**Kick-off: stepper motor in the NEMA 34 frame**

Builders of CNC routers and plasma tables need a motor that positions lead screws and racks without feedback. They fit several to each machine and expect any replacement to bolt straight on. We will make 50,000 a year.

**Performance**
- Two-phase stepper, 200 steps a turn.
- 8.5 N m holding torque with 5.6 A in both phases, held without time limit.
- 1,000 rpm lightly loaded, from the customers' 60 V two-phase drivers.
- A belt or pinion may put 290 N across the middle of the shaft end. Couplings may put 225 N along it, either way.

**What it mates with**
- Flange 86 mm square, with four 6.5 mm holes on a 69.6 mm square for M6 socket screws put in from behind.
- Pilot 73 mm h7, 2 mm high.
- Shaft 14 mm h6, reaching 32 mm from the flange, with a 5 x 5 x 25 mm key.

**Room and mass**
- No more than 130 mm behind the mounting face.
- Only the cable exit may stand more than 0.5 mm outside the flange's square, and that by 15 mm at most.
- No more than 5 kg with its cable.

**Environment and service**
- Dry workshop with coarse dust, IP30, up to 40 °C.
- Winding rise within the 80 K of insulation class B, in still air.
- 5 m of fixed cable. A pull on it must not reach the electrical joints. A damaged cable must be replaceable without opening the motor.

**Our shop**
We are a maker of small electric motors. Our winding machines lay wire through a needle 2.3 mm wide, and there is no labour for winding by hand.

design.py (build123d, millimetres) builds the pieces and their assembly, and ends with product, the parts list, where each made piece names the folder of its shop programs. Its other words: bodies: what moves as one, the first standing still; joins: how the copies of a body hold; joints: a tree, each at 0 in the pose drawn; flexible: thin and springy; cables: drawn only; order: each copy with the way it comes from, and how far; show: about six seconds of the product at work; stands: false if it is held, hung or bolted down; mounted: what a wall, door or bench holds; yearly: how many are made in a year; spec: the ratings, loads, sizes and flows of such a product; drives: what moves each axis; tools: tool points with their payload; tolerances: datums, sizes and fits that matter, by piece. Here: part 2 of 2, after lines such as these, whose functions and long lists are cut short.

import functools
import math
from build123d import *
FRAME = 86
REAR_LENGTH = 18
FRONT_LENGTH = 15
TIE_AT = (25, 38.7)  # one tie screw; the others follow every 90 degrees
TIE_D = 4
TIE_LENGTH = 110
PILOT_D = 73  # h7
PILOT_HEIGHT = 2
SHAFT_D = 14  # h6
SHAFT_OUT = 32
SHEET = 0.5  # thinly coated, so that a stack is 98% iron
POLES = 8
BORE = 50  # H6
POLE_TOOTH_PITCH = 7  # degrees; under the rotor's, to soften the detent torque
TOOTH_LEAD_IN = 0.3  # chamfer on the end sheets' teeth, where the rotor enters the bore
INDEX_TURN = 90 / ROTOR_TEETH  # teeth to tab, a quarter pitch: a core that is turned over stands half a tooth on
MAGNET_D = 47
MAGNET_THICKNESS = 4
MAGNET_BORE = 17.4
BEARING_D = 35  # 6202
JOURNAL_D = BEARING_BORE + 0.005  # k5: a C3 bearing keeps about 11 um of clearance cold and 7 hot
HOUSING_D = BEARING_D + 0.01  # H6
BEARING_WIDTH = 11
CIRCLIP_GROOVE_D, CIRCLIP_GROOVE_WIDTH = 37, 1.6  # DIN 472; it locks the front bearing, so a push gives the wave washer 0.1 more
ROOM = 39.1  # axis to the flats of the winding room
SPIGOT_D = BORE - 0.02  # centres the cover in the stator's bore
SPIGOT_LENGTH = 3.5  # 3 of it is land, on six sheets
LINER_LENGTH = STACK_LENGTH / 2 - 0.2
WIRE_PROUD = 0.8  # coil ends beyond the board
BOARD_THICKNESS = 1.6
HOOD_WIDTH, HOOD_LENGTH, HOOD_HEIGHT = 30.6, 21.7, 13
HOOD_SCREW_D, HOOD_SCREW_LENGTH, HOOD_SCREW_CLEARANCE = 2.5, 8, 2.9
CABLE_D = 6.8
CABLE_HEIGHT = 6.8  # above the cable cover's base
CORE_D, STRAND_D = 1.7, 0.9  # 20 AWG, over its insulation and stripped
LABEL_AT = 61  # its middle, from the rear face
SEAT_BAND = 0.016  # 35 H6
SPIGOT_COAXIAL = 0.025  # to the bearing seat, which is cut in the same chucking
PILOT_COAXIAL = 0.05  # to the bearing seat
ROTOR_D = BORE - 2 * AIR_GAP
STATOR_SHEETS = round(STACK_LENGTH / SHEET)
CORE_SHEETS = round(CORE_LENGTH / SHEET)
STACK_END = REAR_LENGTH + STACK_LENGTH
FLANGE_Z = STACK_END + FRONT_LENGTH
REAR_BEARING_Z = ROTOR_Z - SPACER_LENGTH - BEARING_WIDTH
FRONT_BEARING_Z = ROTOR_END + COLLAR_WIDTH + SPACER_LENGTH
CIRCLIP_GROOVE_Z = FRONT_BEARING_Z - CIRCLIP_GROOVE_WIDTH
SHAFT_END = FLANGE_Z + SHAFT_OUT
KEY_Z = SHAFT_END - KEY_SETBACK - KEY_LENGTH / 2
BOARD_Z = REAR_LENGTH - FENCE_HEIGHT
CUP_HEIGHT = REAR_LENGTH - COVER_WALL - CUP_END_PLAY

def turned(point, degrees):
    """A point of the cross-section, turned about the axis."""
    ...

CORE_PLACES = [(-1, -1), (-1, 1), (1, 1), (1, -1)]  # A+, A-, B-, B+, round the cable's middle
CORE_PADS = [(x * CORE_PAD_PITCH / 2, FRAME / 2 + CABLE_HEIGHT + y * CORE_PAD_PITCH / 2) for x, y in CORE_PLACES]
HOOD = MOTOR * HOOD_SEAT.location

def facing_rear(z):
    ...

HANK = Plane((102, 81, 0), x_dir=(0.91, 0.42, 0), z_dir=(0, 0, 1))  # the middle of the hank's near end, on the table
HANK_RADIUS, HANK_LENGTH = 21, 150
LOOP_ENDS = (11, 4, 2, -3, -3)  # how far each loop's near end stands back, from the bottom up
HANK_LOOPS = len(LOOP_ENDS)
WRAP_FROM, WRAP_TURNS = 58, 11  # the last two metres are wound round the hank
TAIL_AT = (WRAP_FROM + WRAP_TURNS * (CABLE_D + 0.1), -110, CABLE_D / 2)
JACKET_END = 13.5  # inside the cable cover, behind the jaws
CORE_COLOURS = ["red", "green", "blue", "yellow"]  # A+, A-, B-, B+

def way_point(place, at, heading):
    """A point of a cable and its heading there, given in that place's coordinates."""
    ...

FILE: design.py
def jacket_way():
    """From the cable cover over the flange, down to the table, five times round the hank and eleven times across it."""
    r, step, table = HANK_RADIUS, CABLE_D + 0.1, Location()
    way = [way_point(HOOD, (0, y, CABLE_HEIGHT), (0, 1, 0)) for y in (JACKET_END, HOOD_LENGTH)]
    way += [way_point(table, at, heading) for at, heading in [
        ((4.5, 48, 93), (0.1, 1, 0.1)), ((4.5, 86, 100), (0.05, 1, 0)), ((9.5, 112, 92.5), (0.3, 1, -0.6)), ((25, 133, 76.5), (1, 0.6, -0.65)),
        ((67, 139, 52), (1, 0.1, -0.8)), ((111, 142, 27), (1, 0.15, -0.2))]]
    low, top = 1.5 * step, (HANK_LOOPS + 1.5) * step
    hank = [((HANK_LENGTH - 10, 53, low + step), (1, 0, -0.1)), ((HANK_LENGTH + r + 2 * step, 15, low), (0, -1, 0))]
    for k, x in enumerate(LOOP_ENDS):
        z = low + k * step
        hank += [((HANK_LENGTH, -r, z), (-1, 0, 0)), ((x, -r, z), (-1, 0, 0)), ((x - r, 0, z), (0, 1, 0)), ((x, r, z), (1, 0, 0))]
        if k < HANK_LOOPS - 1:
            hank += [((HANK_LENGTH, r, z), (1, 0, 0)), ((HANK_LENGTH + r, 0, z + step / 2), (0, -1, 0.1))]
    hank += [((WRAP_FROM - 2 * r, r, top - step), (1, 0, 0))]
    rise = (top - step / 2) / 2
    for k in range(WRAP_TURNS):
        x = WRAP_FROM + k * step
        hank += [((x, -r, top), (0, -1, 0)), ((x, -r - rise, top - rise), (0, 0, -1)), ((x, -r, step / 2), (0, 1, 0)),
                 ((x + step, r, step / 2), (0, 1, 0)), ((x + step, r + rise, top - rise), (0, 0, 1)), ((x + step, r, top), (0, -1, 0))]
    hank += [((TAIL_AT[0], -r, top), (0, -1, 0)), (TAIL_AT, (0, -1, 0))]
    return way + [way_point(HANK.location, at, heading) for at, heading in hank]


def core_ways(k):
    """One core: from the jacket to the board's tab, its stripped end through the pad, and the cable's free end."""
    x, y = CORE_PADS[k]
    across, up = (0.55 * CORE_D * side for side in CORE_PLACES[k])
    board = facing_rear(BOARD_Z)
    inner = [way_point(HOOD, (across, JACKET_END, CABLE_HEIGHT + up), (0, -1, 0)), way_point(board, (x, y, -0.3), (0, 0, 1))]
    stripped = [inner[-1], way_point(board, (x, y, BOARD_THICKNESS + WIRE_PROUD), (0, 0, 1))]
    fan = (k - 1.5) * 3 * CORE_D
    outer = [way_point(HANK.location, (TAIL_AT[0] + across, TAIL_AT[1], TAIL_AT[2] + up), (0, -1, 0)),
             way_point(HANK.location, (TAIL_AT[0] + fan, TAIL_AT[1] - 35, TAIL_AT[2] + up), (fan / 20, -1, 0))]
    jacket = f"{CORE_COLOURS[k]} plastic"
    return [{"d": CORE_D, "finish": jacket, "through": inner}, {"d": STRAND_D, "finish": "copper", "through": stripped}, {"d": CORE_D, "finish": jacket, "through": outer}]


# ---------------------------------------------------------------- Product
def copies(piece, count):
    return [f"{piece}-{k + 1}" for k in range(count)]


def made(folder, material, finish, **more):
    return {"folder": folder, "material": material, "finish": finish, **more}


def put(names, way=None, travel=0, **more):
    return {"put": names if isinstance(names, list) else [names], **({"from": way, "travel": travel} if way else {}), **more}


def stacked(sheets, way):
    """The steps that pile up a stack, sheet on sheet, as the die does."""
    return [put(sheets[0])] + [put(sheet, way, 2) for sheet in sheets[1:]]


def cover_limits(rim, inward, *more):
    """A cover is measured from its rim, its bearing seat and a tie hole. rim is the rim's z, and inward is 1 if the cover lies toward +z from it."""
    seat = [0, HOUSING_D / 2, rim + inward * BEARING_WIDTH / 2]
    return {"datums": [[0, -(ROOM + FRAME / 2) / 2, rim], seat, [*TIE_AT, rim + inward * BEARING_WIDTH]],
            "features": [{"at": seat, "size": [BEARING_D - HOUSING_D, BEARING_D + SEAT_BAND - HOUSING_D], "ra": 0.8},
                         {"at": [0, 0, rim - inward * SPIGOT_LENGTH / 2], "d": SPIGOT_D, "size": [0, BORE - SPIGOT_D], "position": SPIGOT_COAXIAL}, *more]}


def tooth_limits(diameter, angle, size):
    """The tips of a stack's teeth, as ground; a tooth stands at that angle."""
    return {"features": [{"at": [*turned((diameter / 2, 0), angle), (SHEET - TOOTH_LEAD_IN) / 2], "size": size}]}


FRONT, REAR, ABOVE = [0, 1, 0], [0, -1, 0], [0, 0, 1]
OFF_SEAT = way_point(HOOD, (0, 0, 0), ABOVE)[2]
BLACK = "#2e2c2b paint"
BEARING = {"bought": "BEARING 6202-2Z C3", "material": "bearing steel 100Cr6", "finish": "steel"}
STATOR = copies("Stator lamination", STATOR_SHEETS - 1) + ["Stator end lamination-1"]
ROTOR_CORES = [copies("Rotor lamination", 4 * (CORE_SHEETS - 1))[k * (CORE_SHEETS - 1):(k + 1) * (CORE_SHEETS - 1)] + [f"Rotor end lamination-{k + 1}"] for k in range(4)]
COILS = copies("Coil", POLES)
AXIS_HEIGHT = FRAME / 2

product = {
    "name": "NEMA 34 hybrid stepper motor, 8.5 N m, 5.6 A, with 5 m cable",
    "yearly": 50000,
    "pieces": {
        "Rear cover": made("rear_cover", "aluminium A380", BLACK),
        "Front cover": made("front_cover", "aluminium A380", BLACK),
        # One die stamps and stacks all four kinds of sheet. The stator is ground and painted as a whole stack, and the rotor ground on its shaft.
        "Stator lamination": made("stator_lamination", "electrical steel M400-50A", BLACK),
        "Stator end lamination": made("stator_end_lamination", "electrical steel M400-50A", BLACK),
        "Rotor lamination": made("rotor_lamination", "electrical steel M400-50A", "ground steel"),
        "Rotor end lamination": made("rotor_end_lamination", "electrical steel M400-50A", "ground steel"),
        "Shaft": made("shaft", "stainless steel 303", "ground steel"),
        "Spacer": made("spacer", "PA6-GF30", "natural white plastic"),
        "Insulator": made("insulator", "PA6-GF30", "natural white plastic"),
        "Coil": made("coil", "copper", "copper", flexible=True),  # soft enamelled wire, class F, laid by a needle winder and not springy
        "Connection board": made("connection_board", "FR4", "green plastic"),
        "Insulating cup": made("insulating_cup", "PA6-GF30", "natural white plastic"),
        "Cable cover": made("cable_cover", "PA6-GF30", "#30363c plastic"),
        "Cable clamp": made("cable_clamp", "PA6-GF30", "#30363c plastic"),
        "Label": made("label", "PET", "white plastic"),
        "Magnet": {"bought": f"ring magnet {MAGNET_D} x {MAGNET_BORE} x {MAGNET_THICKNESS}, oriented along, supplied unmagnetised, neodymium N38SH, 150 C",
                   "material": "neodymium magnet", "finish": "nickel", "grams": 45},
        "Bearing inner ring": {**BEARING, "grams": 13},
        "Bearing outer ring": {**BEARING, "grams": 32},  # balls, cage and shields are drawn with this ring
        "Circlip": {"bought": "bore circlip DIN 472 35 x 1.5, groove 37 x 1.6", "material": "spring steel", "finish": "blackened spring steel", "grams": 3.3, "flexible": True},
        "Wave washer": {"bought": "wave spring washer for bearing 6202, 34.6 x 29 x 0.4, 3 mm free, 60 N", "material": "spring steel", "finish": "blackened steel", "grams": 0.9, "flexible": True},
        "Shim": {"bought": "shim ring 25 x 35 x 0.5, steel, DIN 988", "material": "steel strip, cold rolled", "finish": "steel", "grams": 1.8},
        "Key": {"bought": "parallel key DIN6885 A 5 x 5 x 25, steel C45", "material": "steel C45", "finish": "bright steel", "grams": 4.7},
        "Tie screw": {"bought": f"long pan head machine screw M{TIE_D} x {TIE_LENGTH}, cross recess, class 8.8", "material": "steel", "finish": "zinc steel", "grams": 11.9,
                      "threads": [{"male": True, "d": TIE_D, "pitch": 0.7, "from": [0, 0, 25 - TIE_LENGTH], "to": [0, 0, -TIE_LENGTH]}]},
        "Cover screw": {"bought": f"ISO4762 M{HOOD_SCREW_D}x{HOOD_SCREW_LENGTH}", "finish": "blackened steel"},
    },
    "bodies": {
        "stator": ["Rear cover-1", "Front cover-1"],
        "rotor": ["Shaft-1", "Key-1", *sum(ROTOR_CORES, []), *copies("Magnet", 2), *copies("Spacer", 2), *copies("Bearing inner ring", 2)],
    },
    "joins": [
        *[[a, b, "crimp"] for stack in (STATOR, *ROTOR_CORES) for a, b in zip(stack, stack[1:])],  # half-sheared interlocks, pressed home in the die
        *[[sheet, "Shaft-1", "press"] for core in ROTOR_CORES for sheet in core],  # on the knurl, and bonded with epoxy too
        *[[f"Magnet-{k // 2 + 1}", ROTOR_CORES[k][0 if k < 2 else -1], "glue"] for k in range(4)],
        *[[inner, "Shaft-1", "press"] for inner in copies("Bearing inner ring", 2)],  # the front one, which takes the thrust, with retaining compound too
        ["Key-1", "Shaft-1", "press"],
        *[[coil, "Connection board-1", "solder"] for coil in COILS],  # varnish also bonds the turns to each other and to the insulators
        ["Label-1", STATOR[round((LABEL_AT - REAR_LENGTH) / SHEET)], "glue"],  # it sticks to all the sheets under it
        # The tie screws (2 N m) and the cover screws (0.25 N m) are set with thread locker, which is not listed
    ],
    "joints": [{"name": "shaft", "type": "hinge", "on": "stator", "moves": "rotor", "at": [0, FLANGE_Z, AXIS_HEIGHT], "axis": FRONT}],
    # The drive is the whole wound stator and the whole rotor, named by one sheet of each. Like all steppers it is rated by its holding torque, which it gives
    # for any length of time; the speed is the lightly loaded one. Turning on 60 V it gives about 5.5 N m to 300 rpm, 3.3 at 600 and 1.8 at 1000
    "drives": [{"joint": "shaft", "by": ["Stator lamination-20", "Rotor lamination-15"], "rated": 8.5, "peak": 8.5, "speed": 6000, "brake": False}],
    "tools": [{"on": "Shaft-1", "at": [0, FLANGE_Z + SHAFT_OUT / 2, AXIS_HEIGHT], "payload_kg": 29.5}],  # the 290 N that a belt or pinion may put across the shaft end, as a weight
    # Supply: two H-bridges of an outside stepper driver, 48 to 80 V DC, each regulated to 5.6 A; the machine's stop button cuts that driver's supply.
    # Phase A: red A+ and green A-, through the board to coils 1, 3, 5 and 7 in series: 6.2 mH at 1 kHz, 0.46 ohm, and 0.33 in the cable.
    # Phase B: yellow B+ and blue B-, to coils 2, 4, 6 and 8 in series, likewise.
    # Holding at 5.6 A in both, the winding loses 29 W and rises about 75 K in still air, unmounted; class B allows 80.
    # The cores are 20 AWG, in 105 C PVC. There is no brake, encoder, sensor or fan.
    "cables": [
        {"d": CABLE_D, "finish": "#23282d plastic", "through": jacket_way()},
        *[way for k in range(len(CORE_COLOURS)) for way in core_ways(k)],  # inside the jacket the cores are left out
    ],
    "order": [
        {"group": "stator", "steps": [
            *stacked(STATOR, FRONT),
            put("Insulator-1", REAR, LINER_LENGTH + 2),
            put("Insulator-2", FRONT, LINER_LENGTH + 2),
            *[put(coil, in_place="wound") for coil in COILS],  # both ends are pressed into their slots, cut and tinned
            put("Connection board-1", REAR, 10),
            # Soldered, the stator is varnished with the board's tab masked; its bore and lead-in are ground in one holding, and its outside is painted.
            put("Insulating cup-1", REAR, CUP_HEIGHT + 2)]},
        *[{"group": f"core {k + 1}", "steps": stacked(core, way)} for k, (core, way) in enumerate(zip(ROTOR_CORES, (REAR, FRONT, FRONT, REAR)))],
        {"group": "front end", "steps": [
            put("Front cover-1"),
            put(["Bearing inner ring-2", "Bearing outer ring-2"], REAR, 20),
            put("Circlip-1", REAR, 10)]},
        {"group": "rotor", "steps": [
            put("Shaft-1"),
            *[put(name, REAR, 100) for name in ("@core 4", "Magnet-2", "@core 3", "@core 2", "Magnet-1", "@core 1")],
            # Cured, the rotor is ground between the shaft's centres and washed. Only then is it magnetised:
            # one pulse through two close coils in series, one round each magnet and wound opposite ways.
            put("Spacer-1", REAR, 20),
            put("Spacer-2", FRONT, 55),
            put(["Bearing inner ring-1", "Bearing outer ring-1"], REAR, 15),
            put("@front end", FRONT, 55)]},  # pressed on by the inner ring, through the cover's hole
        {"group": "rear end", "steps": [
            put("Rear cover-1"),
            put("Shim-1", FRONT, 20),
            put("Wave washer-1", FRONT, 20)]},
        put("@stator"),
        put("@rotor", FRONT, 115),  # held between centres all the way; the rear one reaches through the open bore
        put("@rear end", REAR, 25),
        put(copies("Tie screw", 4), FRONT, TIE_LENGTH + 5),
        put("Cable clamp-1", OFF_SEAT, 10),
        # The cable comes last: it is laid in the clamp, and its cores are soldered to the tab, which is open on both sides.
        put("Cable cover-1", OFF_SEAT, 20),
        put(copies("Cover screw", 2), OFF_SEAT, 20),
        put("Key-1", ABOVE, 10),
        put("Label-1", [1, 0, 0], 10),
    ],
    "tolerances": {
        "Rear cover": cover_limits(REAR_LENGTH, -1),
        "Front cover": cover_limits(0, 1, {"at": [0, PILOT_D / 2, FRONT_LENGTH + PILOT_HEIGHT / 2], "size": "h7", "position": PILOT_COAXIAL},
                                    {"at": [0, CIRCLIP_GROOVE_D / 2, CIRCLIP_GROOVE_Z + CIRCLIP_GROOVE_WIDTH / 2 - STACK_END], "size": "H12"}),
        **{sheet: tooth_limits(BORE, POLE_TOOTH_PITCH / 2, "H6") for sheet in ("Stator lamination", "Stator end lamination")},
        **{sheet: tooth_limits(ROTOR_D, -INDEX_TURN, "js6") for sheet in ("Rotor lamination", "Rotor end lamination")},
        "Shaft": {"features": [*[{"at": [0, JOURNAL_D / 2, z + BEARING_WIDTH / 2], "size": "js5"} for z in (REAR_BEARING_Z, FRONT_BEARING_Z)],  # 15 k5
                               {"at": [0, -SHAFT_D / 2, KEY_Z], "size": "h6"}]},
    },
    "stands": False,  # at work it is bolted to a machine by its flange
    "mounted": ["Front cover-1"],
    "show": [
        *[{"move": {"shaft": 25 * 1.8 * (k + 1)}, "seconds": 0.4} for k in range(4)],
        {"move": {"shaft": 900}, "seconds": 2.4, "steady": True},
        {"move": {"shaft": 0}, "seconds": 2},
    ],
    "spec": {
        "size": [FRAME, SHAFT_END, FRAME + HOOD_HEIGHT],
        "grams": 4090,
        "mates": [["Front cover-1", "NEMA 34"]],
        "volts": 60, "watts": 29, "ip": 30,
        "loads": [{"on": "Shaft-1", "newtons": 290, "way": [0, 0, -1], "at": [0, FLANGE_Z + SHAFT_OUT / 2, AXIS_HEIGHT]},
                  *[{"on": "Shaft-1", "newtons": 225, "way": way, "at": [0, SHAFT_END, AXIS_HEIGHT]} for way in (FRONT, REAR)],
                  {"joint": "shaft", "newton_metres": 8.5}],
    },
}
